Hi, a firm that rents machines to injection moulders wants about 200 take-out robots a year from us. It's the machine that reaches into a small press, takes the part off the moving mould half with the moulder's own suction cups, and lays it flat on a conveyor beside the press. Units move from shop to shop, get knocked about and are mended by whoever is on shift, so wear parts should be standard ones. Middle of the market on price: no frills, but it can't feel cheap.

It sits on top of the press's fixed platen, on six M12 holes: two rows of three, rows 90 mm apart, holes 100 mm apart. We also need a floor stand with the same holes, 700 mm high and anchored, to run it in the depot. From that face the middle of the tool must get 150 mm down and then rise 1 m. The lowest 400 mm has to be nearly straight, 40 mm sideways at most, because of the tie bars. The conveyor is 1.1 to 1.4 m to the side. Along the mould's opening direction it needs 500 mm of travel. Load is 3 kg of cups and part, centred up to 35 mm off the tool's face. A full cycle takes 7 s at most, and parts land within 1 mm of the same spot. On the stand nothing may go above 2.8 m, and the lot should stay under 260 kg.

Supply is 230 V single phase, 1.5 kW, and air at 5 bar. It talks to the press by Euromap 67 and works inside a fence. If power or air fails the tool must stay up, and a stop must never drop the part. Someone will lean on the control cabinet with all his weight, so allow 800 N.

**Design reasoning**

**What one cycle asks**

1. I plan six moves of 0.6, 0.5, 0.5, 1.8, 1.0 and 1.6 s, which makes 6.0 s. The hardest are the first, a swing of 37° in 0.6 s (8.9 rad/s² at its ends), and 200 mm along the press in 0.5 s (3.9 m/s²). I estimate 52 kg riding along the press, payload included.

**Over the press, under 2.8 m**

2. A rigid upright axis on a crossbeam must still have 1,000 mm above its guide when the tool is at 1,550. With 300 for guide and tool head it reaches 2,850, and it needs a third servo. An arm on a fixed hub stays low. But to rise 1,000 and land within 1,400 it needs a 745 mm arm starting 20° below level, and that drifts 45 mm in the lowest 400.

3. So the hub rises as the arm turns. The arm is 625 to the tip and has a 245 tail. A 290 link ties the tail to a pivot straight under the hub. From -7° to 187° the wrist rises 1,108 and crosses 2 × 625 × cos 7° = 1,241. The lowest 400 drifts 33.

4. The motor turns the hub and the lift follows. Driving the lift instead fails with the arm upright: link and tail are then in line, and lifting has no lever on the arm.

**Holding and turning the arm**

5. The 750 W servo and 80:1 gearhead give 2.39 × 80 × 0.9 = 172 N m, and 340 at peak. I estimate 171 N m from weight and payload, which would leave nothing for speed. An air cylinder of 40 bore therefore carries the slide: 2.5 to 3.8 bar on 1,257 mm² is 314 to 478 N. That leaves about 35 N m of weight. Acceleration adds 13.5 kg m² × 8.9 = 120, so 155 N m in all. A 1.9 l reservoir keeps the pressure within that range, and a check valve keeps its air if the supply fails.

6. The motor's brake holds 3.8 × 80 = 304 N m, 1.8 times the weight without any air.

7. The torque reverses in every move, so play would grow. The gearhead's spline is bonded into a 42CrMo4 hub shaft. A keyless bush rated at 580 N m locks the arm's hub to it. Six M6 screws hold hub to arm plate, but their friction may give only 6 × 10.4 kN × 0.12 × 42 mm = 314 N m. Three 8 mm dowels therefore carry the torque. At the gearhead's 400 N m limit each takes 400/(3 × 0.042) plus a third of a 4.5 kN cross pull, 4.7 kN. That is 130 MPa even if the drill hole of the dowel's pulling thread reaches the joint.

8. The arm is a 15 mm 6061 plate, closed to a box by a milled channel. The slide runs on four size 15 blocks, 120 apart in height. At peak torque each takes 340/0.12/2 = 1.4 kN sideways, of 11.4. The motor passes through a 110 mm window in the column, which keeps its weight close to the rails.

**A plumb wrist and a tool that lies flat**

9. A parallel rod would pass a dead point within 194° of swing. An AT10 belt, 32 wide, runs instead between two equal 22-tooth pulleys, one fixed to the slide. At 1,500 N a run it holds 2 × 1,500 × 0.035 = 105 N m before a run goes slack. The cycle asks about 20. A brake stop may ask 140, and four M6 in the wrist clamp would grip only 4 × 10.4 kN × 0.12 × 20 mm = 100, so it has eight, for 200. Twelve M4 hold the fixed pulley, 12 × 4.5 kN × 0.12 × 23.75 mm = 154 N m, and eight hold its carrier, 8 × 4.5 kN × 0.12 × 37.75 mm = 163.

10. The tool needs only two positions, so air does it without another servo. A 32 mm cylinder pushes a rack 30 mm past a pinion of 18.75 pitch radius, 92°. Its weaker side gives 346 N × 0.9 × 18.75 mm = 5.8 N m. The payload asks 3 × 9.81 × 0.077 = 2.3.

11. The wrist bar is a hollow extrusion that hides tubes and cable. Its row of holes lets it be reset 40 or 80 mm up or down.

**Along the press**

12. A 400 W servo, an 8:1 gearhead and a 25 mm HTD 5M belt give 1.27 × 8 × 0.95/0.0255 = 378 N. The cycle needs 52 × 3.9 = 203. Two rails 130 apart carry the carriage over 550 mm. Coasting at 1 m/s it has 26 J, which squeezes a urethane bumper by 9 mm, or 11 with the motor's peak of 1,100 N behind it.

**Stand, base and cabinet**

13. The beam stands 590 to the side of the platen's middle, on two 15 mm ribs. With the carriage at its far end 52 kg hangs 507 off their middle, a twist of 259 N m, so 6 mm plates above and below close the ribs to a box. Beam and stand posts are hollow to save weight.

14. The cabinet sits on a 12 mm shelf welded to the ribs. One of 6 mm would bear a man's 800 N on the middle of the outer wall, with about 170 MPa beside its cable window, but not on the corners; S235 yields at 235. The rear corner overhangs the shelf by 114, which levers 800 N up to 1,220 on the strip behind the window: 1,220 × 177/(109 × 6²/6) = 330 MPa. The corner nearer the beam puts 720 N on the 32 mm strip before the window: 720 × 177/(32 × 6²/6) = 664 MPa. At 12 mm that is 720 × 177/(32 × 12²/6) = 166, and the rest is lower.

15. A stop ramps the drives down and cuts the flip's air. Half a second later it drops contactor and brake. The vacuum valve feeds the ejector when its coil is off, so the part stays on while there is air.

16. Cables run in two chains of R75, 7.5 times the thickest cable. Tubes reach the wrist through an arched conduit.

**Making 200 a year**

- Stand, base and beam: S235, laser-cut or sawn, MIG welded, painted. Rail seats are milled in one setting.
- Carriage, column, slide, arm, flip unit: 6061 plate or block, milled. Casting patterns don't pay at this number, and bores and rail seats need milling anyway.
- Shafts, pins, rack and pinion: 42CrMo4, turned. Arm hub and arm plate are reamed together and stay a pair.
- Link and pivot bracket: C45, milled, nickel plated.
- Covers and cabinet: sheet, laser-cut and bent, with inside radii of one thickness.
- Wrist bar: extruded 6063.
- Bought: servos, gearheads, rails, belts, pulleys, bearings, chains, air parts, switchgear.

**Assembly and service**

1. Weld and paint; anchor the stand; bolt on base and beam.
2. Fit rails, kick drive and belt, then carriage and column.
3. Build the hub with its bearings, bond in the gearhead, fit the slide and balancer.
4. Build the arm with its belt, slide it onto the hub shaft and lock the bush; then fit the link.
5. Hang the wrist plumb, lock the tip's bush, and jack the level belt tight.
6. Fit valves, cabinet, cables and covers. Set the balance pressure and test the stops.

For a new level belt, rest the slide on its stop bolt, bleed the reservoir, and take the arm off by its bush and the tail's pin screw.

**Check against the brief**

- Six M12 holes, rows 90 and holes 100 apart: met. Stand 700 high: met, 20 + 655 + 25.
- 150 below the face: met, 168. Rise 1 m: met, 1,108.
- Drift 40 in the lowest 400: met, 33.
- Conveyor at 1.1 to 1.4 m: met, 1.24.
- Travel 500: met, 550.
- 3 kg at 35 mm: met on drive torque; loaded running to be tested.
- Cycle 7 s: 6.0 by calculation, leaving 1 s to grip and release; to be tested.
- Within 1 mm: the gearhead's 3 arcmin gives ±0.4 at the tool; belt stretch to be tested.
- Under 2.8 m: met. The wrist's cap reaches 2,326 and the conduit about 2,480.
- Under 260 kg: about 235, an estimate; to be weighed.
- 1.5 kW: motors and 24 V supply are rated 1.3 together, before losses; to be tested. Air at 5 bar: met, as the balancer needs 3.8 at most and the flip is reckoned at 5. Euromap 67: the 50-pole socket is drawn; its signals are to be tested on a press. Fence: met, its gate acts on the safety relay by two channels.
- Tool stays up: met for the arm, 304 against 171 N m; missed for the tool plate when the air fails, as the flip cylinder then empties back through its open valve and nothing carries the payload's 2.3 N m. It needs a piloted check valve with a bleed, whose place and pilot tube have to be worked out with the flip's new actuator. Part kept at a stop: met while there is air, missed without it. A vacuum check valve must then keep the part, with a release valve to let it go; their circuit and their room in the valve cover have to be worked out. How long plate and part stay up is to be tested.
- 800 N on the cabinet: met for the shelf by calculation, with 166 MPa at most against 235; not shown for the cabinet, whose 2 mm floor overhangs the shelf and is held by four M6. Floor and screws must be worked out; both corners are to be tested.
- Standard wear parts: met for rails, bearings and belts; missed for the flip's rack, pinion and liner, which we make ourselves. A bought rotary air actuator with sealed pistons must replace them, as a vane would leak and let the plate tip; its weight and room at the wrist are still to be checked. It also needs a stop at 90°, as the rack's 92° leaves the tool 2° off flat.
- Moved about and knocked: not shown. The model has no lifting points yet; they and the knocks that arm and covers must bear have to be worked out.
- Middle price: not costed; that must be done before release.

Weak spots I must still mend:

- Laid flat and drawn fully back, the tool would hit the stand's top plate, so the controller flips it only outside the press. Only software sees to that; it needs a wired lock that lets the plate be laid flat only at the near cam switch, and the arm go down into the press only with the plate upright. The wrist's tubes pass that plate by about 2 mm, too little for loose tubes: they must be tied closer in, or the rear stop moved forward.
- A brake stop from full speed may ask 140 N m of the level belt, more than its tension holds without slack. It needs 140/(2 × 0.035) = 2,000 N a run, and belt, tip shaft and bearings must be worked out for that and for the 4,000 N it puts on the tight run in such a stop.
- Three of the six base bolts lie under the cabinet or its edge, which must come off first when a unit moves to a press. The cabinet's place must change, unless the buyer agrees to that.
- Four M6 hold the swing gearhead to the hub housing and grip 4 × 10.4 kN × 0.12 × 50 mm = 250 N m. That is enough for the cycle's 155, but the brake can put 304 on them and the motor 340, and if they slip the arm loses its place. They need 340/(4 × 0.12 × 0.05) = 14.2 kN each, and their grade, seats and threads must be worked out for that.
- Some transistors on the control board get too hot by calculation. They need more cooling before release.

To the buyer: the model that follows doesn't have these changes yet. The check and release valves, flip actuator, level belt with its tip shaft and bearings, gearhead screws, board cooling, flip lock, wrist tubes, the cabinet's floor and place, and lifting points all hold up its release.

design.py (build123d, millimetres) builds the pieces and their assembly, and ends with product, the parts list, where each made piece names the folder of its shop programs. Part 1 of 5:

FILE: design.py
"""Link-arm take-out robot for injection presses, on its stand."""

import math
from functools import cache

from build123d import *


def grid(first, second):
    return [(a, b) for a in first for b in second]


def both(size):
    return (-size, size)


def polar(radius, angle):
    return (radius * math.cos(math.radians(angle)), radius * math.sin(math.radians(angle)))


def circle(diameter, count, start=0):
    return [polar(diameter / 2, start + 360 * k / count) for k in range(count)]


def row(first, pitch, count):
    return [first + pitch * k for k in range(count)]


# Threads, by diameter
PITCH = {3: 0.5, 4: 0.7, 5: 0.8, 6: 1, 8: 1.25, 10: 1.5, 12: 1.75}
CLINCH = {3: (4.2, 6.3, 1.5), 4: (5.4, 7.9, 2), 5: (6.4, 8.7, 2)}  # self-clinching nuts: hole, body, height
CLEARANCE = {3: 3.4, 4: 4.5, 5: 5.5, 6: 6.6, 8: 9, 10: 11, 12: 13.5}
COUNTERBORE = {3: 6, 4: 8, 5: 10, 6: 11, 8: 15}
HEAD = {3: 5.5, 4: 7, 5: 8.5, 6: 10, 8: 13, 10: 16, 12: 18}  # ISO 4762; also across the flats of ISO 4017
BUTTON = {3: 5.7, 4: 7.6, 5: 9.5, 6: 10.5, 8: 14}  # ISO 7380
HEX_HEAD, STUD_L = {6: 4, 10: 6.4}, 6
HEX_KEY = {3: 2.5, 4: 3, 5: 4, 6: 5, 8: 6, 10: 8, 12: 10}
G18, G14 = (9.73, 0.907), (13.16, 1.337)  # ISO 228 ports: diameter, pitch
BEARINGS = {6001: (12, 28, 8, 17.1), 6004: (20, 42, 12, 27), 6901: (12, 24, 6, 15.8), 7004: (20, 42, 12, 27), 7007: (35, 62, 14, 44)}  # bore, outside, width, inner ring
SHEET, LEAD_IN = 1.5, 0.5
PRESS, SLIP = 0.01, 0.03  # on the diameter: a bearing's seats are tight by one, a pilot is free by the other

# Pedestal
FOOT_L, FOOT_W, FOOT_T = 300, 450, 20
ANCHOR_D, ANCHORS = 18, grid(both(128), (-203, 0, 100))  # for M16 anchors; the beam overhangs the foot, so they go in first
POST_L, POST_W, POST_H, POST_WALL, POST_R, POST_Y = 180, 120, 655, 5, 12, 115
POST_VENTS = grid((0,), both(POST_Y))  # the plate is also clamped through them for milling
WEB_T, WEB_H = 20, 440
TOP_L, TOP_W, TOP_T = 220, 410, 25
TOP_Z = FOOT_T + POST_H

# Cantilever base
SOLE_L, SOLE_W, SOLE_T = 210, 400, 20
SOLE_Z = TOP_Z + TOP_T
BASE_BOLTS = grid(both(45), (-100, 0, 100))
RIB_T, RIB_X, RIB_TIP, RIB_H, RIB_REAR = 15, 80, 28, 73, 50
SEAT_L, SEAT_T = 200, 25
SHELF_X, SHELF_Y, SHELF_T = (-250, 100), (-145, 245), 12
SHELF_WAY = ((-76, 62), (-113, 136))  # for the cables and to the base bolts
SHELF_Z = SOLE_Z + SOLE_T + RIB_REAR
DECK_T, DECK_L, DECK_WINDOW, DECK_WINDOW_Y = 6, 260, (80, 56), 48  # deck and belly plate close the ribs to a box
WELD_LAP = 5  # of the deck under the seat, and of the belly plate on the sole

# Beam; its frame lies on the underside, straight in front of the pedestal's middle
BEAM_Y, BEAM_Z = -590, SOLE_Z + SOLE_T + RIB_H + SEAT_T
BEAM_W, BEAM_H, BEAM_WALL, BEAM_R, BEAM_X = 170, 80, 8, 10, (-290, 780)
NOTCH_X, NOTCH_Z, RAIL_SEAT = -213, 27, 1
BEAM_BOLTS = grid((-55, 0, 55), both(60))
SEAT_EARTH, BEAM_EARTH, CARRIAGE_EARTH = (45, SEAT_T / 2), (20, 25), (-30, 139)
RAIL_W, RAIL_H, RAIL_PITCH, RAIL_SINK = 15, 15, 60, 5.3  # profile rail, size 15
GUIDE_H, GUIDE_HOLES = 28, grid(both(13), both(13))
KICK_RAIL_L, KICK_RAIL_X, KICK_RAIL_Y, KICK_RAIL_HOLES = 940, 280, 65, 16
KICK = (-165, 385)

# Kick drive, in the beam's frame; HTD 5M belt, 25 wide
KICK_BELT = dict(pitch=5, land=0.57, back=1.17, tooth=1.9, foot=3, tip=1.8)
BELT_PITCH, BELT_LAND, BELT_W, PULLEY_W, KICK_TEETH = KICK_BELT["pitch"], KICK_BELT["land"], 25, 30, 32
KICK_R = KICK_TEETH * BELT_PITCH / (2 * math.pi)
DRIVE_X, BELT_Y, BELT_Z, BELT_SPAN = -250, -20, 70, 1080
IDLER_X = DRIVE_X + BELT_SPAN
MOTOR_PLATE_Y, MOTOR_PLATE_T = -50, 10
MOTOR_FLANGE, MOTOR_SHAFT_L, CABLE_D, TRUNK_D = 7, 30, 7, 10
KICK_MOTOR = dict(frame=60, length=102, cap=28, pilot=50, bolts=70, m=5, shaft=14, key=5)  # 400 W servo, 60 flange
KICK_GEAR = dict(frame=62, body=58, length=115, pilot=50, bolts=70, m=5, shaft=16, shoulder=15, reach=44, key=5, motor=KICK_MOTOR)
KICK_RATIO = 8
FORK_W, FORK_GAP, FORK_T, FORK_LIP = 50, 34, 12, (-44, -32)
FORK_BOLTS, FORK_TRAVEL, JACK_SCREWS, JACK_L = (-100, -72), (-4, 8), grid(both(15), (-4.5,)), 30

# Covers and stops on the beam
COVER_W = BEAM_W + 2 * SHEET
END_X, END_Z, END_BEVEL, END_R = (736, 884), (-3, 104), 16, 200
END_SCREWS = grid((742,), (13, 58))
END_FLOOR_GAP = 2  # to the beam's end
GUARD_X, GUARD_BEVEL, GUARD_POST = (-330, -175), 12, 45
GUARD_POSTS, GUARD_SCREW, GUARD_FAR = grid((-205,), both(50)), (-278, 17), 59
BUMPER_D, BUMPER_L, BUMPER_Y, BUMPER_Z = 28, 28, 32, 24  # 600 N/mm: the coasting carriage's 26 J squeeze it by 9
STRIKER_L, STRIKER_W, STRIKER_H, STRIKER_Y, STRIKER_SCREWS = 16, 40, 17, 26, grid((0,), (-13, 1))
BUFFER_T, BUFFER_W, BUFFER_H = 10, 40, 34
BUFFER_L, BUFFER_FOOT, BUFFER_SCREWS = 30, 14, grid((16,), both(12))
DOG_L, DOG_W, DOG_T, DOG_Y, DOG_SCREWS = 30, 12, 8, -40, grid(both(9), (0,))
TRAY_X, TRAY_W, TRAY_T, TRAY_LIP, TRAY_SCREWS = (-365, -117), 74, 2, 60, grid((-260, -195, -130), (18,))

# Carriage; its frame lies on the plate's top, in the plane of the column's rail seats
COLUMN_X, CARRIAGE_T = 122, 12
CARRIAGE_Z = BEAM_Z + BEAM_H - RAIL_SEAT + GUIDE_H + CARRIAGE_T
CARRIAGE_X, CARRIAGE_W, EAR_X, EAR_Y = (-98, 190), 194, 30, 154
KICK_GUIDES = grid((-60, 152), both(KICK_RAIL_Y))
GUIDE_W, RIDGE_W, RIDGE_H = 34, 3, 1  # the guides of one side are pressed against a ridge
SKIRT_T, SKIRT_H, SKIRT_SCREWS = 2, 47, grid((-66, 147), (-6,))
GRIP_X, GRIP_L, GRIP_W, GRIP_T, GRIP_TEETH, GRIP_SCREWS = 95, 100, 48, 8, 19, grid(both(15) + both(40), both(18))
PAD_T = CARRIAGE_Z - CARRIAGE_T - (BEAM_Z + BELT_Z + KICK_R + KICK_BELT["back"])
ANGLE_T, ANGLE_W, ANGLE_H, ANGLE_L, SENSOR_OUT, ANGLE_SCREWS = 2, 46, 20, 24, 14, grid(both(16), (14,))
SENSOR_L, SENSOR_GAP = 40, 1.5
CLIP_W, CLIP_T, CLIP_REACH, CARRIAGE_CLIPS = 10, 1.2, 6, [(50, -62), (100, -62)]

# Column
COLUMN_D, COLUMN_H, WINDOW_W, SILL, LINTEL = 65, 665, 110, 28, 17
DUCT_Y, DUCT_W, DUCT_D, OUTLET_H = 76, 28, 45, 57
COLUMN_BOLTS = grid((-50, -16), both(18)) + grid((-30,), both(DUCT_Y))
COLUMN_DOWELS = grid((-12,), both(38))
LIFT_RAIL_L, LIFT_RAIL_Y, LIFT_RAIL_Z, LIFT_RAIL_HOLES = 650, 80, 340, 11
ANCHOR_SCREWS, ANCHOR_STAYS = grid((-52,), row(48, 20, 4)), grid((-52,), (300, 425))

SWING, SWING_RANGE = 30.5, (-7, 187)  # from the mould over the top to the press's outside
ARM_L, TAIL_L, LINK_L, PIVOT_Z = 625, 245, 290, 38
HUB_LOW, HUB_HIGH = 147, PIVOT_Z + LINK_L + TAIL_L  # on the stop bolt; with link and tail in line, which ends the way up


def hub_height(swing):
    reach, drop = polar(TAIL_L, swing)
    return PIVOT_Z + math.sqrt(LINK_L**2 - reach**2) + drop


HUB_Z, LINK_ANGLE = hub_height(SWING), math.degrees(math.acos(-polar(TAIL_L, SWING)[0] / LINK_L))

# Slide and hub; x is counted from the column's rail seats
SLIDE_T, SLIDE_W, SLIDE_H, SLIDE_WAIST = 15, 230, 176, 200
SLIDE_FACE = GUIDE_H + SLIDE_T
LIFT_GUIDES = grid(both(LIFT_RAIL_Y), both(60))
STOP_BOLT_AT = (GUIDE_H + SLIDE_T / 2, -9)
ABSORBER_AT, ABSORBER_D, ABSORBER_L, ABSORBER_STROKE = (34, 45), 20, 90, 19
STOP_Z = HUB_LOW - SLIDE_H / 2
HOUSING_D, HOUSING_L, FLANGE_D, FLANGE_L = 84, 61, 112, 24
HOUSING_X = GUIDE_H - FLANGE_L
HUB_BEARING, HUB_SEATS = BEARINGS[7007], (13, 37)  # from the housing's back
HUB_SHAFT_X, HUB_NOSE, HUB_SHOULDER, HUB_SHAFT_L = 9, 30, 69, 120
SPLINE_TEETH, SPLINE_PITCH_R, SPLINE_TOOTH, SPLINE_BORE = 16, 10, 2.32, 19.5  # DIN 5480, 22 x 1.25
SPLINE_PLAY = 0.02  # at each flank, filled with retaining compound: the bore is broached to 7H, and the gearhead is ordered with a shaft of 6h
SPLINE_L, RELIEF_L, RELIEF_D = 30, 8, 23
HUB_VENT = 8.5  # lets the air out from behind the bonded spline; through it a screw in the nose and a rod jack the gearhead off
SWING_MOTOR = dict(frame=80, length=125, cap=28, pilot=70, bolts=90, m=6, shaft=19, key=6)  # 750 W servo with brake, 80 flange
SWING_GEAR = dict(frame=90, body=80, length=125, pilot=80, bolts=100, m=6, shaft=22, shoulder=8, reach=44, key=0, motor=SWING_MOTOR)
SWING_RATIO = 80
HOUSING_SCREWS = circle(SWING_GEAR["bolts"], 2)
CARRIER_D, CARRIER_T, CARRIER_SCREWS, SUN_BORE, SUN_L, SUN_SCREWS = 88, 7, circle(75.5, 8), 38, 35, circle(47.5, 12, 15)
LEVEL_X = HOUSING_X + HOUSING_L + CARRIER_T
LEVEL_BELT, LEVEL_TEETH = dict(pitch=10, land=0.92, back=1.08, tooth=2.5, foot=7.3, tip=5), 22  # AT10
LEVEL_BELT_W, LEVEL_PULLEY_W = 32, 37
LEVEL_R = LEVEL_TEETH * LEVEL_BELT["pitch"] / (2 * math.pi)
CAM_R, CAM_T, CAM_SPAN, CAM_SCREWS = 92, 6, (-62, 104), circle(126, 4, 45)  # the angles are counted from the arm
TAB_T, TAB_Y, TAB_Z, TAB_SCREWS = 3, (92, 128), (-84, -29), [(98, -36), (106, -76)]
FLAT_ANGLE, FLAT_R, FLAT_HOLE, FLAT_T = -27, CAM_R + 2, 17, 7  # the flat switches: direction, face, screw and thickness
SLIDE_CLIPS = [(STOP_BOLT_AT[0], y) for y in (-80, 62)]

# Balancer
BALANCER_AT, BALANCER_D, BALANCER_L, BALANCER_NOSE, BALANCER_ROD = (3, 124), 46, 524, 32, 16
STROKE, BALANCER_HEAD, PISTON_L, BALANCER_PORT, BALANCER_TURN, BALANCER_TIES = 440, 33, 25, 508, -35, (138, 324)
LUG_T, LUG_TOP, LUG_SCREWS = 15, 10, grid((70, 90), (2.5,))
ROD_POST_D, ROD_POST_H, ROD_NUT = 18, 118, 6  # low enough for the barrel at the stop bolt
ROD_OUT = (HUB_LOW + HUB_HIGH - STROKE) / 2 + LUG_TOP - ROD_POST_H - ROD_NUT  # of the rod, drawn in; the piston keeps 7 from each end
TANK_AT, TANK_D, TANK_L, TANK_CAP, TANK_FOOT, TANK_PORTS = (-140, 150), 106, 290, 17, 57, [(20, -12), (-28, 0), (0, 28)]
TANK_BOLTS = grid((TANK_AT[0],), (TANK_AT[1] + 15, TANK_AT[1] + TANK_L - 15))

# Cable chains: width, height, bend radius, links in the bow
LIFT_CHAIN, LIFT_CHAIN_AT, LIFT_LEGS = (50, 40, 75, 5), (-95, 2, 789), (7, 15)
KICK_CHAIN, KICK_LEGS, CHAIN_WALL, CHAIN_FLOOR = (50, 35, 75, 6), (11, 6), 2, 3
KICK_CHAIN_AT = (-351, 127, CARRIAGE_Z - BEAM_Z + KICK_CHAIN[1] / 2 - KICK_CHAIN[2])
TRAY_Z = KICK_CHAIN_AT[2] - KICK_CHAIN[2] - KICK_CHAIN[1] / 2 - TRAY_T
KICK_RIGID, LIFT_RIGID = (1, 8), (12, 4)  # links of the fixed and of the moving end that stay straight
CHAIN_ARM_T, CHAIN_ARM_Z, CHAIN_ARM_SCREWS = 3, -60, grid((17, 35), (-77,))

# Arm; its frame lies on the hub's axis, y along it
ARM_X, ARM_T, HUB_D, ARM_ROOT, ARM_TIP, TAIL_ROOT, EYE_D = 116, 15, 140, 92, 82, 68, 62
ARM_FACE = ARM_X + ARM_T
HUB_BUSH, TIP_BUSH = dict(bore=HUB_NOSE, d=55, length=17, m=6, screws=8), dict(bore=20, d=38, length=21, m=4, screws=8)  # keyless
CUP_D, ARM_HUB_D, ARM_HUB_T, ARM_HUB_SLEEVE, ARM_HUB_PCD = 64, 100, 8, 37, 84
ARM_HUB_SCREWS, ARM_HUB_DOWELS = circle(ARM_HUB_PCD, 6, 30), circle(ARM_HUB_PCD, 3)  # the dowels stand between the screws, off the belt's runs
HUB_DOWEL_D, HUB_DOWEL_L, HUB_DOWEL_M, HUB_DOWEL_THREAD, HUB_DOWEL_FLAT = 8, 20, 5, 8, 0.1  # ISO 8735
HUB_DOWEL_SEAT, HUB_DOWEL_DEPTH = HUB_DOWEL_D - 0.02, 10  # tight in hub and plate, and blind in the plate
ARM_HUB_REAR = HOUSING_X + HUB_SHAFT_X + HUB_SHOULDER - ARM_X
ARM_HOLE_D, ARM_HOLES, TAIL_HOLE_D, TAIL_HOLES = 40, row(135, 85, 4), 32, (-102, -171)
PEEP_D, PEEP_HOLES = 18, [polar(65, a) for a in both(26)]
SLOT_Y, SLOT_W = (487, 571), 30
DRUM_L, DRUM_BORE, DRUM_CUT, DRUM_SCREWS = 64, 112, 42, [polar(63, s * a) for s in both(1) for a in (65, 90, 115)]
DRUM_WAY = 45  # the depth of the belt's window
STRUT_Y, STRUT_W, STRUT_L, STRUT_NOSE, STRUT_FLOOR = (74, 585), 54, 56.5, (51, 40), 5
STRUT_HOLES, STRUTS, STRUT_POCKETS, STRUT_WALL = grid(both(22), both(22)), (ARM_HOLES[0], ARM_HOLES[2], 470), [(166, 274), (336, 439), (502, 567)], 4
STRUT_BOLTS, STRUT_GRIP = grid((60,), both(12)) + grid((84, 576), both(19)) + [(448, -19)], 35  # from behind
STRUT_SCREWS = [(y + a, b) for y in STRUTS for a, b in STRUT_HOLES if y != STRUTS[2] or b > 0]
COVER_SCREWS = [(y + a, b) for y in STRUTS for a, b in STRUT_HOLES if a > 0]
ARM_COVER_Y, ARM_COVER_BEVEL = (60, 600), 10
TIP_COVER_Y, TIP_COVER_W, TIP_COVER_D = (478, 570, 678), 105, 86
STAY_W, STAY_X, STAY_SCREWS = 10, (-56, ARM_T), (-51, ARM_T / 2)
PIVOT_BEARING = BEARINGS[6004]
TIP_L, TIP_PILOT, TIP_FLANGE, TIP_FLANGE_T, TIP_SCREWS, TIP_PLAY = 38, 50, 78, 8, circle(66, 4, 45), 2
TIP_BEARING = BEARINGS[7004]  # a pair, back to back
TIP_SHAFT_L, CLAMP_BOLTS = 85, circle(40, 8, 45)

# Link
LINK_T, LINK_W, EYE_L, LINK_SLOTS, LINK_SLOT = 17, 56, 27, row(72, 73, 3), (58, 32)
LINK_X = ARM_FACE + 1 + EYE_L - LINK_T
CAP_D, CAP_T, CAP_SCREWS = 58, 7, circle(50, 6)
PIN_SPIGOT, PIN_COLLAR = 16, 3
BRACKET_X, BRACKET_T, BRACKET_W, BRACKET_FOOT, BRACKET_SCREWS = LINK_X + EYE_L + 1, 15, 100, 14, both(40)

# Wrist; its frame lies on the tip's axis, at the clamp's back
WRIST_X = ARM_X + TIP_L + 10
TIP_BUSH_SEAT = WRIST_X - TIP_SHAFT_L + TIP_BUSH["length"] - LEVEL_X  # its depth in the tip pulley
CLAMP_W, CLAMP_H, CLAMP_BACK, CLAMP_T, CLAMP_SCREWS = 88, 62, 12, 10, grid(both(38.5), both(22))
BAR_D, BAR_W, BAR_Z, BAR_PITCH = 40, 65, (-357, 170), 40
BAR_HOLES = row(-177, BAR_PITCH, 8)
BAR_FOOT_HOLES = (-343, -325)
BAR_PORTS, BAR_WALL, BAR_OUTLET_Z, BAR_OUTLET_D = grid(both(14), both(28)), 3, -335, 25
BAR_X = CLAMP_BACK + BAR_D / 2
HEAD_TOP, HEAD_SCREWS, HOSE_X = 191, grid(both(18), (149,)), 29
HEAD_STAY = [(-4.5, 149)]  # in the far side
RING_T, RING_D, RING_Z, RING_FRONT, RING_SIDE = 10, 37, -8.5, both(18), -17
END_PLATE_T = 12

# Flip; its frame lies on the pinion's axis
MODULE, PINION_TEETH, PINION_W, RACK_D, RACK_L, RACK_SHIM = 1.5, 25, 16, 14, 74, 0.5
PINION_R, RACK_PITCH = MODULE * PINION_TEETH / 2, RACK_D / 2 - MODULE
LINER_D, LINER_WINDOW, FLIP_BOSS, RACK_FLATS = 18, 15, (21, 2), (12, 8)
RACK_X = -PINION_R - RACK_PITCH
FLIP_BORE, FLIP_SIDE, FLIP_L, FLIP_STROKE, FLIP_HOLES = 32, 47, 74, 30, grid(both(16.25), both(16.25))  # ISO 21287
FLIP_PORTS, ELBOW_H, ELBOW_REACH = grid((0,), (9, 65)), 14, 21
FLIP_SWIVELS = (60, 180)  # of the two elbows, from the back over the top, so that their tubes pass the stand's top plate
FLIP_TOP, FLIP_R, FLIP_W, FLIP_ROOM = 52, 29, 48, 43
FLIP_X, FLIP_Z = 27 - RACK_X, BAR_Z[0] - END_PLATE_T - FLIP_L - FLIP_TOP
LINER_SEAT, LINER_TOP, LINER_WINDOW_X = FLIP_TOP - FLIP_BOSS[1] - 3, FLIP_TOP - FLIP_BOSS[1] - 0.1, -FLIP_ROOM / 2 - RACK_X
RACK_TOP, FLIP_TURN = FLIP_TOP - 7 - FLIP_STROKE, math.degrees(FLIP_STROKE / PINION_R)
FLIP_BEARING, FLIP_LID_T, FLIP_SCREWS = BEARINGS[6901], 5, circle(50.5, 4, 45)
CHEEK_Y, CHEEK_T, CHEEK_FOOT, CHEEK_SCREWS = 30, 8, 5, grid((15,), both(10))
DISC_X, DISC_D, DISC_T, CUP_HOLES = 32, 160, 10, circle(144, 6, 30)
OUTLET_AT, OUTLET_SCREWS = (-31, 4), grid((0,), both(13))

# Valve cover; its frame lies on the column's near side, level with the cover's middle
VALVE_X, VALVE_Z, VALVE_W, VALVE_H, VALVE_D, VALVE_R, VALVE_BEVEL = -87, 306, 166, 462, 148, 1025, 10
PLATE_T, PLATE_H, PLATE_FLANGE = 2, 430, 28
PLATE_SCREWS, SIDE_SCREWS = grid((32, 59), (-183, 60, 183)), grid((-16,), (-180, 0, 180))
VALVES, VALVE_HOLES = [(-18, -140), (0, -68), (-18, 4)], grid(both(8), (-9,))  # dump, flip, vacuum
VALVE_OUTLETS, VALVE_INLETS = grid(both(9.5), (9,)), grid((-16, 0, 16), (9,))
EJECTOR_AT, EJECTOR_HOLES, STRIP_AT, STRIP_HOLES = (-15, 65), grid(both(30), (0,)), (-10, 135), grid(both(47), (0,))
SWITCH_AT, SWITCH_OUT, SWITCH_WINDOW, STAY_STUDS = (-39, 186), 109, 46, grid((0,), (176, 196))
SWITCH_SCREWS = [(-10, -10), (10, 10)]
EDGE_GUARD_X = (-34, 20)  # where the cables come in under the plate
BOX_W, BOX_D, BOX_Z, BOX_SCREWS = 44, 46, 235, grid((-16,), (253, 335))
HOSE_PLATE_T, HOSE_SCREWS, HOSE_D = 6, grid(both(14), (40,)), 28
HOSE_ARCH = [((28, 0, 122), (0.3, 0, 1)), ((-28, 0, 114), (0.45, 0, -1))]  # over its two fittings: place and heading

# Cabinet; its frame lies on the shelf, at the middle of the door's inside
CABINET_X, CABINET_Y, CABINET_W, CABINET_D, CABINET_H, CABINET_LIP, LID_T = -16, 130.5, 457, 248.5, 590, 36, 2
DOOR_D, DOOR_SCREWS = 30, grid(both(204), (296,))
CABINET_BOLTS, GROMMETS = grid((-208, -100), (-200, 100)), grid((-35,), (-76, -24))
FAN_AT, INLET_AT, FAN_HOLES, GRILLE_W, GRILLE_T = (-97, 484), (-160, 130), grid(both(41.25), both(41.25)), 114, 10
REGULATOR_AT, REGULATOR_LEAN, REGULATOR_OUT, REGULATOR_STEM, REGULATOR_SCREWS = (-60, 218), 20, 34, 96, grid((-38,), (44, 66))
GAUGE_L = 32
SERVICE_AT, SERVICE_L, SERVICE_OUT, SERVICE_SCREWS, SERVICE_LEAD = (-70, 200), 120, 32, grid(both(45), (45,)), (-208, 270)  # on the rear wall
HOOD_AT, HOOD_D, HOOD_W, HOOD_H, HOOD_T, HOOD_POSTS = (-74, -27), 110, 230, 40, 2, grid((0,), both(100))
RESISTORS, RESISTOR_SCREWS, LEAD_HOLE_D, GROMMET_D = grid(both(25), (0,)), grid((0,), both(76)), 14, 40
RESISTOR_LEADS = grid(both(25), (-100,))
STOP_AT, ISOLATOR_AT, GLAND_AT, PRESS_AT, PENDANT_AT, FENCE_AT = grid((-60,), (500, 410, 60, 170, 270, 320))
PANEL_W, PANEL_H, PANEL_T, PANEL_Z, PANEL_GAP, PANEL_SCREWS = 380, 540, 3, 294, 10, grid(both(165), both(255))
KICK_DRIVE_AT, SWING_DRIVE_AT, FILTER_AT, BOARD_AT = (-125, 150), (-55, 150), (15, 150), (-40, -160)
DRIVE_TABS, FILTER_TABS, DIN_SCREWS = grid((0,), both(86)), grid((0,), both(50)), grid(both(150), (-10,))
PANEL_EARTH, WALL_EARTH, DOOR_EARTH, EARTH_STACK = (130, -230), (-120, 215), (150, 120), (0.6, 0.8)  # studs; toothed washer and ring lug
DRIVE_D, PLUG_H, DRIVE_PLUGS = 130, 12, [(-10, 40, 40), (-10, -20, 50), (10, 10, 36), (10, -50, 20)]  # mains, motor, control, encoder
BOARD_L, BOARD_W, BOARD_T, BOARD_GAP, BOARD_HOLES = 200, 130, 1.6, 9, grid((-95, 0, 95), both(60))
BOARD_PLUG_Y, STRIP_POLES, DIN_L = 54, row(-37.5, 5, 16), 364
BOARD_PLUGS = {"supply": (80, 1), "safety": (-70, 1), "kick drive": (-38, 1), "swing drive": (-17, 1), "pendant": (30, 1),
               "signals": (-52, -1), "from press": (23, -1), "to press": (66, -1)}  # place along an edge

XP, XN, YP, YN, UP, DOWN = (1, 0, 0), (-1, 0, 0), (0, 1, 0), (0, -1, 0), (0, 0, 1), (0, 0, -1)
FROM_BASE = (Align.CENTER, Align.CENTER, Align.MIN)
CUT = Mode.SUBTRACT


# Features that the pieces share


def on_x(x, spots):
    return [(x, a, b) for a, b in spots]


def on_y(y, spots):
    return [(a, y, b) for a, b in spots]


def on_z(z, spots):
    return [(a, b, z) for a, b in spots]


def about(centres, spots):
    """The pattern spots, repeated at each of the centres."""
    return [(u + a, v + b) for u, v in centres for a, b in spots]


def facing(point, way):
    return Plane(point, z_dir=way).location


def block(xs, ys, zs, mode=Mode.ADD):
    with Locations((sum(xs) / 2, sum(ys) / 2, sum(zs) / 2)):
        Box(abs(xs[1] - xs[0]), abs(ys[1] - ys[0]), abs(zs[1] - zs[0]), mode=mode)


def boss(points, way, diameter, length, mode=Mode.ADD):
    with Locations(*[facing(p, way) for p in points]):
        Cylinder(diameter / 2, length, align=FROM_BASE, mode=mode)


def drill(points, way, diameter, depth):
    boss(points, way, diameter, depth, CUT)


def tap(points, way, m, depth, blind=False):
    """A thread at its major diameter; a blind one has its tap drill two pitches deeper."""
    drill(points, way, m, depth)
    if blind:
        drill(points, way, round(m - PITCH[m], 1), depth + 2 * PITCH[m])


def counterbore(points, way, m, depth, sink):
    drill(points, way, CLEARANCE[m], depth)
    drill(points, way, COUNTERBORE[m], sink)


def lead_in(points, way, diameter):
    with Locations(*[facing(p, way) for p in points]):
        Cone(diameter / 2 + LEAD_IN, diameter / 2, LEAD_IN, align=FROM_BASE, mode=CUT)


def hexagon(point, way, flats, length, mode=Mode.ADD):
    extrude(Plane(point, z_dir=way) * Face(Wire.make_polygon([polar(flats / math.sqrt(3), 60 * k) for k in range(6)])), length, dir=way, mode=mode)


def outline(plane, corners, radius=0):
    """A face from corners (u, v) or (u, v, radius); radius rounds those that have none of their own."""
    face = Face(Wire.make_polygon([c[:2] for c in corners]))
    for c in corners:
        if r := c[2] if len(c) > 2 else radius:
            face = face.fillet_2d(r, [face.vertices().sort_by_distance((c[0], c[1], 0))[0]])
    return plane * face


def prism(plane, corners, length, radius=0, mode=Mode.ADD):
    extrude(outline(plane, corners, radius), length, dir=plane.z_dir, mode=mode)


def turn(profile, axis=Axis.X, mode=Mode.ADD):
    """Revolves a profile of (place along the axis, diameter)."""
    across = Vector(YP if axis.is_parallel(Axis.X) else XP)
    revolve(Face(Wire.make_polygon([axis.position + axis.direction * a + across * (d / 2) for a, d in profile])), axis, mode=mode)


def fold(plane, path, length, t=SHEET):
    """Bent sheet whose outside runs along path, with the metal on its left; the inside radius is one thickness."""
    ways = [(Vector(b) - Vector(a)).normalized() for a, b in zip(path, path[1:])]
    outer, inner = [], []
    for point, before, after in zip(path, ways[:1] + ways, ways + ways[-1:]):
        shift = Vector(-before.Y - after.Y, before.X + after.X) * (t / (1 + before.dot(after)))
        radii = (0, 0) if before is after else (2 * t, t) if before.cross(after).Z > 0 else (t, 2 * t)
        outer.append((*point, radii[0]))
        inner.append((point[0] + shift.X, point[1] + shift.Y, radii[1]))
    prism(plane, outer + inner[::-1], length)


def hood_path(width, top, bevel, near, far):
    """Section of a cover with bevelled top edges, from the far wall's foot to the near wall's."""
    half = width / 2
    return [(half, far), (half, top - bevel), (half - bevel, top), (bevel - half, top), (-half, top - bevel), (-half, near)]


def rail_holes(middle, count):
    return row(middle - RAIL_PITCH * (count - 1) / 2, RAIL_PITCH, count)


def chain_pitch(chain):
    return 2 * chain[2] * math.sin(math.pi / (2 * chain[3]))


KICK_RAIL_SCREWS = grid(rail_holes(KICK_RAIL_X, KICK_RAIL_HOLES), both(KICK_RAIL_Y))
LIFT_RAIL_SCREWS = grid(both(LIFT_RAIL_Y), rail_holes(LIFT_RAIL_Z, LIFT_RAIL_HOLES))
KICK_ENDS = [COLUMN_X + edge + travel for edge, travel in zip(CARRIAGE_X, KICK)]
BUFFERS = [(end + s * BUMPER_L, BUMPER_Y) for end, s in zip(KICK_ENDS, both(1))]
BUFFER_TAPS = [(x + s * a, y + b) for (x, y), s in zip(BUFFERS, both(1)) for a, b in BUFFER_SCREWS]
DOGS = [(end + s * (SENSOR_OUT + 4), DOG_Y) for end, s in zip(KICK_ENDS, both(1))]
CHAIN_EYES = both(14)
LIFT_ENDS = [LIFT_CHAIN_AT[2] - (links - 0.5) * chain_pitch(LIFT_CHAIN) for links in LIFT_LEGS]
KICK_CHAIN_ENDS = [KICK_CHAIN_AT[0] + (links - 0.5) * chain_pitch(KICK_CHAIN) for links in KICK_LEGS]
LIFT_CHAIN_X = [LIFT_CHAIN_AT[0] + e for e in CHAIN_EYES]
KICK_CHAIN_Y = [KICK_CHAIN_AT[1] + e for e in CHAIN_EYES]
STRIKERS = [(end - s * STRIKER_L / 2, STRIKER_Y) for end, s in zip(CARRIAGE_X, both(1))]
TAB_TAPS = [(s * y, z) for s in both(1) for y, z in TAB_SCREWS]
FLAT_SCREW = polar(FLAT_R + FLAT_HOLE, FLAT_ANGLE)


# Pedestal and base, MIG welded


def make_foot_plate():
    with BuildPart() as plate:
        with BuildSketch():
            RectangleRounded(FOOT_L, FOOT_W, 3)
        extrude(amount=FOOT_T)
        drill(on_z(0, ANCHORS), UP, ANCHOR_D, FOOT_T)
        drill(on_z(0, POST_VENTS), UP, CLEARANCE[6], FOOT_T)
    return plate.part


def make_post():
    with BuildPart() as post:
        with BuildSketch():
            RectangleRounded(POST_L, POST_W, POST_R)
            RectangleRounded(POST_L - 2 * POST_WALL, POST_W - 2 * POST_WALL, POST_R - POST_WALL, mode=CUT)
        extrude(amount=POST_H)
    return post.part


def make_web():
    with BuildPart() as web:
        Box(WEB_T, 2 * POST_Y - POST_W, WEB_H, align=FROM_BASE)
    return web.part


def make_top_plate():
    with BuildPart() as plate:
        with BuildSketch():
            RectangleRounded(TOP_L, TOP_W, 3)
        extrude(amount=TOP_T)
        tap(on_z(0, BASE_BOLTS), UP, 12, TOP_T)
    return plate.part


def make_sole():
    with BuildPart() as sole:
        with BuildSketch():
            RectangleRounded(SOLE_L, SOLE_W, 3)
        extrude(amount=SOLE_T)
        drill(on_z(0, BASE_BOLTS), UP, CLEARANCE[12], SOLE_T)
    return sole.part


def make_rib():
    tip, heel = BEAM_Y - BEAM_W / 2, SOLE_W / 2
    with BuildPart() as rib:
        prism(Plane.YZ, [(tip, RIB_H - RIB_TIP, 3), (-heel, 0), (heel, 0), (SHELF_Y[1], RIB_REAR / 2, 10), (SHELF_Y[1], RIB_REAR),
                         (SHELF_Y[0] - 15, RIB_REAR, 30), (-heel - 40, RIB_H, 30), (tip, RIB_H)], RIB_T)
    return rib.part


def make_seat():
    with BuildPart() as seat:
        Box(SEAT_L, BEAM_W, SEAT_T, align=FROM_BASE)
        drill(on_z(0, BEAM_BOLTS), UP, CLEARANCE[8], SEAT_T)
        tap(on_y(BEAM_W / 2, [SEAT_EARTH]), YN, 5, 11, blind=True)
    return seat.part


def make_deck():
    """Its origin lies on its top, under the seat's far edge; the cables rise through its window."""
    with BuildPart() as deck:
        with BuildSketch():
            with Locations((0, -WELD_LAP)):
                Rectangle(2 * RIB_X, DECK_L + WELD_LAP, align=(Align.CENTER, Align.MIN))
            with Locations((0, DECK_WINDOW_Y)):
                RectangleRounded(*DECK_WINDOW, 20, mode=CUT)
        extrude(amount=-DECK_T)
    return deck.part


RIB_SLOPE = math.degrees(math.atan2(RIB_H - RIB_TIP, BEAM_W / 2 - BEAM_Y - SOLE_W / 2))


def make_belly_plate():
    """Follows the ribs' lower edges from the sole to under the seat; its origin lies on the sole."""
    with BuildPart() as plate:
        block(both(RIB_X), (BEAM_Y + BEAM_W / 2 + SOLE_W / 2 - 10 - WELD_LAP, 0), (0, DECK_T))
    return plate.part


def make_shelf():
    with BuildPart() as shelf:
        with BuildSketch():
            with Locations((sum(SHELF_X) / 2, sum(SHELF_Y) / 2)):
                RectangleRounded(SHELF_X[1] - SHELF_X[0], SHELF_Y[1] - SHELF_Y[0], 5)
            with Locations(tuple(sum(side) / 2 for side in SHELF_WAY)):
                RectangleRounded(*[b - a for a, b in SHELF_WAY], 10, mode=CUT)
        extrude(amount=SHELF_T)
        tap(on_z(0, about([(CABINET_X, CABINET_Y)], CABINET_BOLTS)), UP, 6, SHELF_T)
    return shelf.part


# Beam and kick drive


def make_beam():
    half, seat = BEAM_W / 2, BEAM_H - RAIL_SEAT
    with BuildPart() as beam:
        with BuildSketch(Plane.YZ.offset(BEAM_X[0])):
            with Locations((0, BEAM_H / 2)):
                RectangleRounded(BEAM_W, BEAM_H, BEAM_R)
                RectangleRounded(BEAM_W - 2 * BEAM_WALL, BEAM_H - 2 * BEAM_WALL, BEAM_R - BEAM_WALL, mode=CUT)
        extrude(amount=BEAM_X[1] - BEAM_X[0])
        block((BEAM_X[0], NOTCH_X), both(half), (NOTCH_Z, BEAM_H), CUT)
        for s in both(1):
            block(BEAM_X, (s * (KICK_RAIL_Y - RAIL_W / 2), s * half), (seat, BEAM_H), CUT)
            tap(on_y(s * half, END_SCREWS), (0, -s, 0), 5, BEAM_WALL)
        with BuildSketch():
            with Locations(*[(IDLER_X + x + sum(FORK_TRAVEL) / 2, BELT_Y) for x in FORK_BOLTS]):
                SlotCenterToCenter(FORK_TRAVEL[1] - FORK_TRAVEL[0], CLEARANCE[8])
        extrude(amount=BEAM_WALL, mode=CUT)
        tap(on_z(BEAM_H, KICK_RAIL_SCREWS + about(DOGS, DOG_SCREWS)), DOWN, 4, BEAM_WALL)
        tap(on_z(BEAM_H, GUARD_POSTS), DOWN, 5, BEAM_WALL)
        tap(on_z(BEAM_H, BUFFER_TAPS), DOWN, 6, BEAM_WALL)
        tap(on_z(0, BEAM_BOLTS), UP, 8, BEAM_WALL)
        tap(on_y(-half, [GUARD_SCREW]), YP, 5, BEAM_WALL)
        tap(on_y(half, TRAY_SCREWS + [BEAM_EARTH]), YN, 5, BEAM_WALL)
    return beam.part


def make_motor_plate():
    half, foot = NOTCH_X - DRIVE_X, BEAM_WALL - BELT_Z
    with BuildPart() as plate:
        prism(Plane.XZ, [(-half, foot), (half, foot), (half, half, 5), (-half, half, 5)], -MOTOR_PLATE_T)
        drill([(0, 0, 0)], YP, KICK_GEAR["pilot"] + SLIP, MOTOR_PLATE_T)
        lead_in([(0, 0, 0)], YP, KICK_GEAR["pilot"] + SLIP)
        drill(on_y(0, circle(KICK_GEAR["bolts"], 4, 45)), YP, CLEARANCE[5], MOTOR_PLATE_T)
    return plate.part


def make_idler_fork():
    """Slides on the beam's floor; two jack screws in its lip press on the beam's end and tighten the belt."""
    axle, tail = BELT_Z - BEAM_WALL, FORK_BOLTS[0] - 13
    with BuildPart() as fork:
        prism(Plane.XZ.offset(-FORK_W / 2), [(tail, 0), (FORK_LIP[0], 0), (FORK_LIP[0], -10), (FORK_LIP[1], -10), (FORK_LIP[1], 0), (20, 0),
                                             (20, axle + 14, 12), (-20, axle + 14, 12), (-20, FORK_T, 8), (tail, FORK_T)], FORK_W)
        block((-30, 20), both(FORK_GAP / 2), (FORK_T, axle + 14), CUT)
        drill([(0, -FORK_W / 2, axle)], YP, 12, FORK_W)
        tap(on_z(0, grid(FORK_BOLTS, (0,))), UP, 8, FORK_T)
        tap(on_x(FORK_LIP[1], JACK_SCREWS), XN, 5, FORK_LIP[1] - FORK_LIP[0])
    return fork.part


def sleeve(bore, diameter, length):
    with BuildPart() as part:
        turn([(0, bore), (0, diameter), (length, diameter), (length, bore)], Axis.Z)
        chamfer(part.edges().filter_by(GeomType.CIRCLE), 0.3)
    return part.part


def make_idler_sleeve():
    return sleeve(12.2, 16, PULLEY_W - 16)


def make_buffer_block():
    """Its origin lies under the face that carries the bumper; the foot lies behind, under a cover."""
    with BuildPart() as buffer:
        block((0, BUFFER_L), both(BUFFER_W / 2), (0, BUFFER_FOOT))
        block((0, BUFFER_T), both(BUFFER_W / 2), (0, BUFFER_H))
        tap([(0, 0, BUMPER_Z)], XP, 6, BUFFER_T)
        drill(on_z(0, BUFFER_SCREWS), UP, CLEARANCE[6], BUFFER_FOOT)
    return buffer.part


def make_dog():
    with BuildPart() as dog:
        Box(DOG_L, DOG_W, DOG_T, align=FROM_BASE)
        counterbore(on_z(DOG_T, DOG_SCREWS), DOWN, 4, DOG_T, 4.5)
    return dog.part


def make_motor_guard():
    """Its origin lies under its closed end."""
    length, top, half = GUARD_X[1] - GUARD_X[0], BEAM_H + GUARD_POST + SHEET, COVER_W / 2
    gearhead = DRIVE_X - KICK_GEAR["frame"] / 2 - 3 - GUARD_X[0]
    with BuildPart() as guard:
        fold(Plane.YZ.offset(2 * SHEET), hood_path(COVER_W, top, GUARD_BEVEL, -2, GUARD_FAR), length - 2 * SHEET)
        fold(Plane.XZ.offset(GUARD_BEVEL + 4 - half), [(10, top), (0, top), (0, NOTCH_Z)], 2 * (half - GUARD_BEVEL - 4))
        block((gearhead, length), (-half, 0), (NOTCH_Z + 6, top - GUARD_BEVEL - 8), CUT)
        block((gearhead + 20, length), (-half, 0), (-2, NOTCH_Z + 6), CUT)
        drill(on_z(top, about([(-GUARD_X[0], 0)], GUARD_POSTS)), DOWN, CLEARANCE[5], SHEET)
        drill([(GUARD_SCREW[0] - GUARD_X[0], -half, GUARD_SCREW[1])], YP, CLEARANCE[5], SHEET)
    return guard.part


END_CENTRE = -math.sqrt(END_R**2 - (BEAM_W / 2) ** 2)


def make_end_cover():
    """Its origin lies where the side walls end."""
    start = END_X[0] - END_X[1]
    with BuildPart() as cover:
        fold(Plane.YZ.offset(start), hood_path(COVER_W, END_Z[1], END_BEVEL, END_Z[0], END_Z[0]), END_R)
        with BuildSketch(Plane.XY.offset(END_Z[0])):
            with Locations((END_CENTRE, 0)):
                Circle(END_R)
            Rectangle(-start, COVER_W, align=(Align.MAX, Align.CENTER))
        extrude(amount=END_Z[1] - END_Z[0], mode=Mode.INTERSECT)
        drill(on_y(-COVER_W / 2, about([(-END_X[1], 0)], END_SCREWS)), YP, CLEARANCE[5], COVER_W)
    return cover.part


def make_end_cap():
    half, top, bevel = math.degrees(math.asin(BEAM_W / 2 / END_R)), END_Z[1] - SHEET, END_BEVEL - 0.5
    with BuildPart() as cap:
        section = outline(Plane.XZ, [(END_R - SHEET, END_Z[0]), (END_R, END_Z[0]), (END_R, top), (END_R - SHEET, top)])
        revolve(Pos(END_CENTRE, 0) * Rot(0, 0, -half) * section, Axis((END_CENTRE, 0, 0), UP), 2 * half)
        for s in both(1):
            prism(Plane.YZ.offset(-5), [(s * BEAM_W / 2, top - bevel), (s * BEAM_W / 2, top), (s * (BEAM_W / 2 - bevel), top)], 30, mode=CUT)
    return cap.part


def make_end_floor():
    """Closes the end cover under the idler; its origin lies on its top, where the side walls end."""
    with BuildPart() as floor:
        with BuildSketch():
            with Locations((END_CENTRE, 0)):
                Circle(END_R)
            with Locations((BEAM_X[1] + END_FLOOR_GAP - END_X[1], 0)):
                Rectangle(END_R, COVER_W, align=(Align.MIN, Align.CENTER), mode=Mode.INTERSECT)
        extrude(amount=-SHEET)
    return floor.part


def make_chain_tray():
    """Its origin lies on the beam's far wall, under the tray's open end."""
    length = TRAY_X[1] - TRAY_X[0]
    with BuildPart() as tray:
        fold(Plane.YZ, [(0, TRAY_LIP), (0, 0), (TRAY_W, 0), (TRAY_W, 14)], length, TRAY_T)
        drill(on_y(0, about([(-TRAY_X[0], -TRAY_Z)], TRAY_SCREWS)), YP, CLEARANCE[5], TRAY_T)
        drill([(KICK_CHAIN_ENDS[1] - TRAY_X[0], y - BEAM_W / 2, 0) for y in KICK_CHAIN_Y], UP, CLEARANCE[5], TRAY_T)
    return tray.part


# Carriage and column


def make_carriage_plate():
    (left, right), half, ridge = CARRIAGE_X, CARRIAGE_W / 2, GUIDE_W / 2 - KICK_RAIL_Y
    with BuildPart() as plate:
        prism(Plane.XY, [(left, -half), (right, -half), (right, half), (EAR_X, half, 10), (EAR_X, EAR_Y, 10), (left, EAR_Y)], -CARRIAGE_T, 2)
        block(CARRIAGE_X, (ridge, ridge + RIDGE_W), (-CARRIAGE_T - RIDGE_H, -CARRIAGE_T))
        counterbore(on_z(0, about(KICK_GUIDES, GUIDE_HOLES)), DOWN, 4, CARRIAGE_T, 4.5)
        counterbore(on_z(0, about([(GRIP_X, BELT_Y)], GRIP_SCREWS)), DOWN, 5, CARRIAGE_T, 5.5)
        tap(on_z(0, COLUMN_BOLTS + grid((BRACKET_X + BRACKET_T / 2,), BRACKET_SCREWS)), DOWN, 8, CARRIAGE_T)
        tap(on_z(0, [STOP_BOLT_AT]), DOWN, 10, CARRIAGE_T)
        drill(on_z(0, [ABSORBER_AT]), DOWN, ABSORBER_D + 0.5, CARRIAGE_T)
        tap(on_z(0, about(STRIKERS, STRIKER_SCREWS)), DOWN, 6, CARRIAGE_T)
        tap(on_z(0, [CARRIAGE_EARTH]), DOWN, 5, CARRIAGE_T)
        tap(on_z(0, CARRIAGE_CLIPS), DOWN, 4, CARRIAGE_T)
        drill(on_z(0, COLUMN_DOWELS), DOWN, 8 - PRESS, CARRIAGE_T)
        drill(on_z(0, [BALANCER_AT]), DOWN, CLEARANCE[10], CARRIAGE_T)
        drill(on_z(0, grid((KICK_CHAIN_ENDS[0] - COLUMN_X,), KICK_CHAIN_Y)), DOWN, CLEARANCE[5], CARRIAGE_T)
        tap(on_y(-half, SKIRT_SCREWS), YP, 5, 10, blind=True)
        for x, way in ((left, XP), (right, XN)):
            tap(on_x(x, about([(DOG_Y, -ANGLE_H)], ANGLE_SCREWS)), way, 4, 10, blind=True)
    return plate.part


def make_striker():
    """Hangs under the carriage plate, flush with its end, so that the bumper is met over its whole face."""
    with BuildPart() as striker:
        Box(STRIKER_L, STRIKER_W, STRIKER_H, align=FROM_BASE)
        counterbore(on_z(0, STRIKER_SCREWS), UP, 6, STRIKER_H, 6.5)
    return striker.part

def make_skirt():
    with BuildPart() as skirt:
        prism(Plane.XZ, [(CARRIAGE_X[0], -SKIRT_H), (CARRIAGE_X[1], -SKIRT_H), (CARRIAGE_X[1], 0), (CARRIAGE_X[0], 0)], SKIRT_T, 2)
        drill(on_y(0, SKIRT_SCREWS), YN, CLEARANCE[5], SKIRT_T)
    return skirt.part


def make_belt_pad():
    with BuildPart() as pad:
        Box(GRIP_L, GRIP_W, PAD_T, align=FROM_BASE)
        drill(on_z(0, GRIP_SCREWS), UP, CLEARANCE[5], PAD_T)
    return pad.part


def make_belt_clamp():
    """Its grooves take nine teeth of each end of the HTD 5M belt."""
    with BuildPart() as clamp:
        block(both(GRIP_L / 2), both(GRIP_W / 2), (-GRIP_T, 0))
        with BuildSketch():
            with Locations(*grid(row(BELT_PITCH * (1 - GRIP_TEETH) / 2, BELT_PITCH, GRIP_TEETH), (0,))):
                SlotOverall(BELT_W + 4, 3.4, rotation=90)
        extrude(amount=-2.1, mode=CUT)
        tap(on_z(0, GRIP_SCREWS), DOWN, 5, GRIP_T)
    return clamp.part


def make_sensor_angle():
    with BuildPart() as angle:
        fold(Plane.XZ.offset(-ANGLE_W / 2), [(0, ANGLE_H), (0, 0), (ANGLE_L, 0)], ANGLE_W, ANGLE_T)
        drill(on_x(0, ANGLE_SCREWS), XP, CLEARANCE[4], ANGLE_T)
        drill([(SENSOR_OUT, 0, 0)], UP, 8.4, ANGLE_T)
    return angle.part


def make_column():
    half, top = CARRIAGE_W / 2, COLUMN_H - LINTEL
    with BuildPart() as column:
        block((-COLUMN_D, 0), both(half), (0, COLUMN_H))
        block((0, RAIL_SEAT), both(LIFT_RAIL_Y - RAIL_W / 2), (0, COLUMN_H))  # the rails' shoulders
        with BuildSketch(Plane.YZ.offset(-COLUMN_D)) as window:
            with Locations((0, SILL)):
                Rectangle(WINDOW_W, top - SILL - WINDOW_W / 2, align=(Align.CENTER, Align.MIN))
            fillet(window.vertices().group_by(Axis.Y)[0], 27)
            with Locations((0, top - WINDOW_W / 2)):
                Circle(WINDOW_W / 2)
        extrude(amount=COLUMN_D + RAIL_SEAT, mode=CUT)
        with BuildSketch(Plane.YZ.offset(-COLUMN_D)):
            with Locations(*grid(both(DUCT_Y), (COLUMN_H / 2,))):
                RectangleRounded(DUCT_W, COLUMN_H - 2 * SILL, 7.5)
            with Locations((-half, SILL + OUTLET_H / 2)):
                Rectangle(2 * (half - DUCT_Y), OUTLET_H)
        extrude(amount=DUCT_D, mode=CUT)
        tap(on_x(0, LIFT_RAIL_SCREWS), XN, 4, 12, blind=True)
        drill(on_z(0, COLUMN_BOLTS), UP, CLEARANCE[8], SILL)
        drill(on_z(0, COLUMN_DOWELS), UP, 8.02, 12)
        for x, y in COLUMN_DOWELS:
            turn([(0, 0), (0, 7.8), (12.5, 7.8), (14.8, 0)], Axis((x, y, 0), UP), CUT)  # the reamer stops short of the drill's point
        tap(on_y(half, ANCHOR_SCREWS + ANCHOR_STAYS), YN, 5, 10)
        drill(on_y(DUCT_Y, ANCHOR_SCREWS), YN, 4.2, 30)
        tap(on_y(-half, about([(VALVE_X, VALVE_Z)], PLATE_SCREWS)), YP, 5, 10)
        tap(on_z(COLUMN_H, about([HOSE_AT], HOSE_SCREWS)), DOWN, 5, 12, blind=True)
    return column.part


def make_chain_anchor():
    """Carries the lift chain's fixed end and the balancer's reservoir; its origin lies on the column's far side, at the lowest screw."""
    x0, z0 = ANCHOR_SCREWS[0]
    (x, low), (_, high) = about([(-x0, -z0)], TANK_BOLTS)
    left, foot = x - 15, LIFT_ENDS[1] - z0 - 16
    with BuildPart() as anchor:
        prism(Plane.XZ, [(-12, -10), (12, -10), (12, high + 15), (left, high + 15), (left, high - 15), (-20, high - 15), (-20, low + 15), (left, low + 15), (left, foot), (-12, foot)], -CHAIN_ARM_T, 4)
        drill(on_y(0, about([(-x0, -z0)], ANCHOR_SCREWS + ANCHOR_STAYS + grid(LIFT_CHAIN_X, LIFT_ENDS[1:]))), YP, CLEARANCE[5], CHAIN_ARM_T)
        drill(on_y(0, [(x, low), (x, high)]), YP, CLEARANCE[8], CHAIN_ARM_T)
    return anchor.part


def make_rod_post():
    with BuildPart() as post:
        Cylinder(ROD_POST_D / 2, ROD_POST_H, align=FROM_BASE)
        chamfer(post.edges().filter_by(GeomType.CIRCLE), LEAD_IN)
        tap([(0, 0, 0)], UP, 10, 18, blind=True)
        drill([(0, 0, ROD_POST_H)], DOWN, 12, 22)  # M12 x 1.25
        drill([(0, 0, ROD_POST_H)], DOWN, 10.8, 25)
    return post.part


def make_pivot_bracket():
    half, r = BRACKET_W / 2, CAP_D / 2 - 1
    with BuildPart() as bracket:
        foot = BRACKET_FOOT - PIVOT_Z
        prism(Plane.YZ, [(-half, -PIVOT_Z), (half, -PIVOT_Z), (half, foot, 2), (r, foot, 4), (r, 0), (-r, 0), (-r, foot, 4), (-half, foot, 2)], BRACKET_T)
        boss([(0, 0, 0)], XP, 2 * r, BRACKET_T)
        drill([(0, 0, 0)], XP, PIN_SPIGOT, BRACKET_T)
        lead_in([(0, 0, 0)], XP, PIN_SPIGOT)
        drill(on_z(-PIVOT_Z, grid((BRACKET_T / 2,), BRACKET_SCREWS)), UP, CLEARANCE[8], BRACKET_FOOT)
    return bracket.part


# Slide and hub


def make_slide_plate():
    ridge = GUIDE_W / 2 - LIFT_RAIL_Y
    with BuildPart() as plate:
        with BuildSketch(Plane.YZ):
            RectangleRounded(SLIDE_W, SLIDE_H, 5)
            with Locations(*grid(both(SLIDE_WAIST / 2 + 150), (0,))):
                Circle(150, mode=CUT)
        extrude(amount=SLIDE_T)
        block((-RIDGE_H, 0), (ridge, ridge + RIDGE_W), both(SLIDE_H / 2))
        drill([(0, 0, 0)], XP, HOUSING_D, SLIDE_T)
        lead_in([(0, 0, 0)], XP, HOUSING_D)
        counterbore(on_x(SLIDE_T, about(LIFT_GUIDES, GUIDE_HOLES)), XN, 4, SLIDE_T, 7.5)
        counterbore(on_x(SLIDE_T, CHAIN_ARM_SCREWS), XN, 5, SLIDE_T, 6)
        counterbore(on_x(SLIDE_T, HOUSING_SCREWS + circle(SWING_GEAR["bolts"], 4, 45)), XN, 6, SLIDE_T, 7)
        counterbore(on_x(SLIDE_T, LUG_SCREWS), XN, 6, SLIDE_T, 6.5)
        tap(on_x(SLIDE_T, TAB_TAPS), XN, 4, SLIDE_T)
        tap([(x - GUIDE_H, y, SLIDE_H / 2) for x, y in SLIDE_CLIPS], DOWN, 4, 7.5, blind=True)
    return plate.part


def make_switch_tab():
    """Carries a flat switch at a lower corner of the slide; turned over it is the other corner's."""
    with BuildPart() as tab:
        prism(Plane.YZ, [(TAB_Y[0], TAB_Z[0]), (TAB_Y[1], TAB_Z[0]), (TAB_Y[1], TAB_Z[1]), (TAB_Y[0], TAB_Z[1])], TAB_T, 2)
        drill(on_x(0, TAB_SCREWS), XP, CLEARANCE[4], TAB_T)
        tap(on_x(0, [FLAT_SCREW]), XP, 3, TAB_T)
    return tab.part


def make_balancer_lug():
    """Lies on the slide's back, between the guides, and reaches round the rail; its origin lies on the balancer's axis."""
    x, y = BALANCER_AT
    near, back, clear, end = CARRIAGE_W / 2 + 2 - y, GUIDE_H - x, RAIL_H + 1 - x, LUG_SCREWS[0][0] - 8 - y
    with BuildPart() as lug:
        prism(Plane.XY, [(clear, end), (back, end), (back, 25, 12), (-25, 25, 12), (-25, near, 12), (clear, near, 2)], LUG_T, 1)
        drill([(0, 0, 0)], UP, BALANCER_NOSE + 0.4, LUG_T)
        tap(on_x(back, about([(-y, LUG_T - LUG_TOP)], LUG_SCREWS)), XN, 6, back - clear)
    return lug.part


def make_chain_arm():
    """Reaches from the slide's back through the column's window, under the gearhead, and up to the chain; its origin lies on the hub's axis."""
    t, low = CHAIN_ARM_T, CHAIN_ARM_Z
    rear, side = LIFT_CHAIN_AT[0] - LIFT_CHAIN[0] / 2 - GUIDE_H, LIFT_CHAIN_AT[1] - LIFT_CHAIN[2] + LIFT_CHAIN[1] / 2
    eyes = about([(-GUIDE_H, -HUB_Z)], grid(LIFT_CHAIN_X, LIFT_ENDS[:1]))
    with BuildPart() as arm:
        fold(Plane.XZ.offset(-42), [(0, 2 - SLIDE_H / 2), (0, low + t), (rear, low + t)], 42 - side - 4 * t, t)
        fold(Plane.YZ.offset(rear), [(side, eyes[0][1] + 12), (side, low), (0, low)], LIFT_CHAIN[0], t)
        with BuildSketch(Plane.XZ.offset(-side)):
            with Locations((rear + LIFT_CHAIN[0], 68)):
                RectangleRounded(52, 64, 10)  # the way of the tube and the switches' leads
        extrude(amount=-t, mode=CUT)
        drill(on_x(0, CHAIN_ARM_SCREWS), XN, CLEARANCE[5], t)
        drill(on_y(side, eyes), YP, CLEARANCE[5], t)
    return arm.part


def make_hub_housing():
    seat, c, body = HUB_BEARING[1] - PRESS, LEAD_IN, HOUSING_D - SLIP
    pilot, rear, front = SWING_GEAR["pilot"] + SLIP, HUB_SEATS[0] + HUB_BEARING[2], HUB_SEATS[1]
    with BuildPart() as housing:
        turn([(0, pilot + 2 * c), (0, FLANGE_D - 2 * c), (c, FLANGE_D), (FLANGE_L, FLANGE_D), (FLANGE_L, body), (HOUSING_L - c, body), (HOUSING_L, body - 2 * c),
              (HOUSING_L, seat + 2 * c), (HOUSING_L - c, seat), (front, seat), (front, 56), (rear, 56), (rear, seat), (5 + c, seat), (5, seat + 2 * c), (5, pilot), (c, pilot)])
        drill(on_x(0, circle(SWING_GEAR["bolts"], 4, 45)), XP, CLEARANCE[6], FLANGE_L)
        tap(on_x(0, HOUSING_SCREWS), XP, 6, FLANGE_L)
        tap(on_x(HOUSING_L, CARRIER_SCREWS), XN, 4, 11, blind=True)
    return housing.part


def spline(root, tip, play=0):
    """The section of the gearhead's shaft, or with play of its bore; the flanks are drawn straight."""
    slope = math.tan(math.radians(30) - SPLINE_TOOTH / 2 / SPLINE_PITCH_R)
    flank = [(r, SPLINE_TOOTH / 2 + play - (r - SPLINE_PITCH_R) * slope) for r in (root, tip)]
    tooth = [Vector(r, -w) for r, w in flank] + [Vector(r, w) for r, w in flank[::-1]]
    return [tuple(p.rotate(Axis.Z, 360 * (k + 0.5) / SPLINE_TEETH))[:2] for k in range(SPLINE_TEETH) for p in tooth]


HUB_SPLINE = spline(SPLINE_BORE / 2, SWING_GEAR["shaft"] / 2, SPLINE_PLAY)
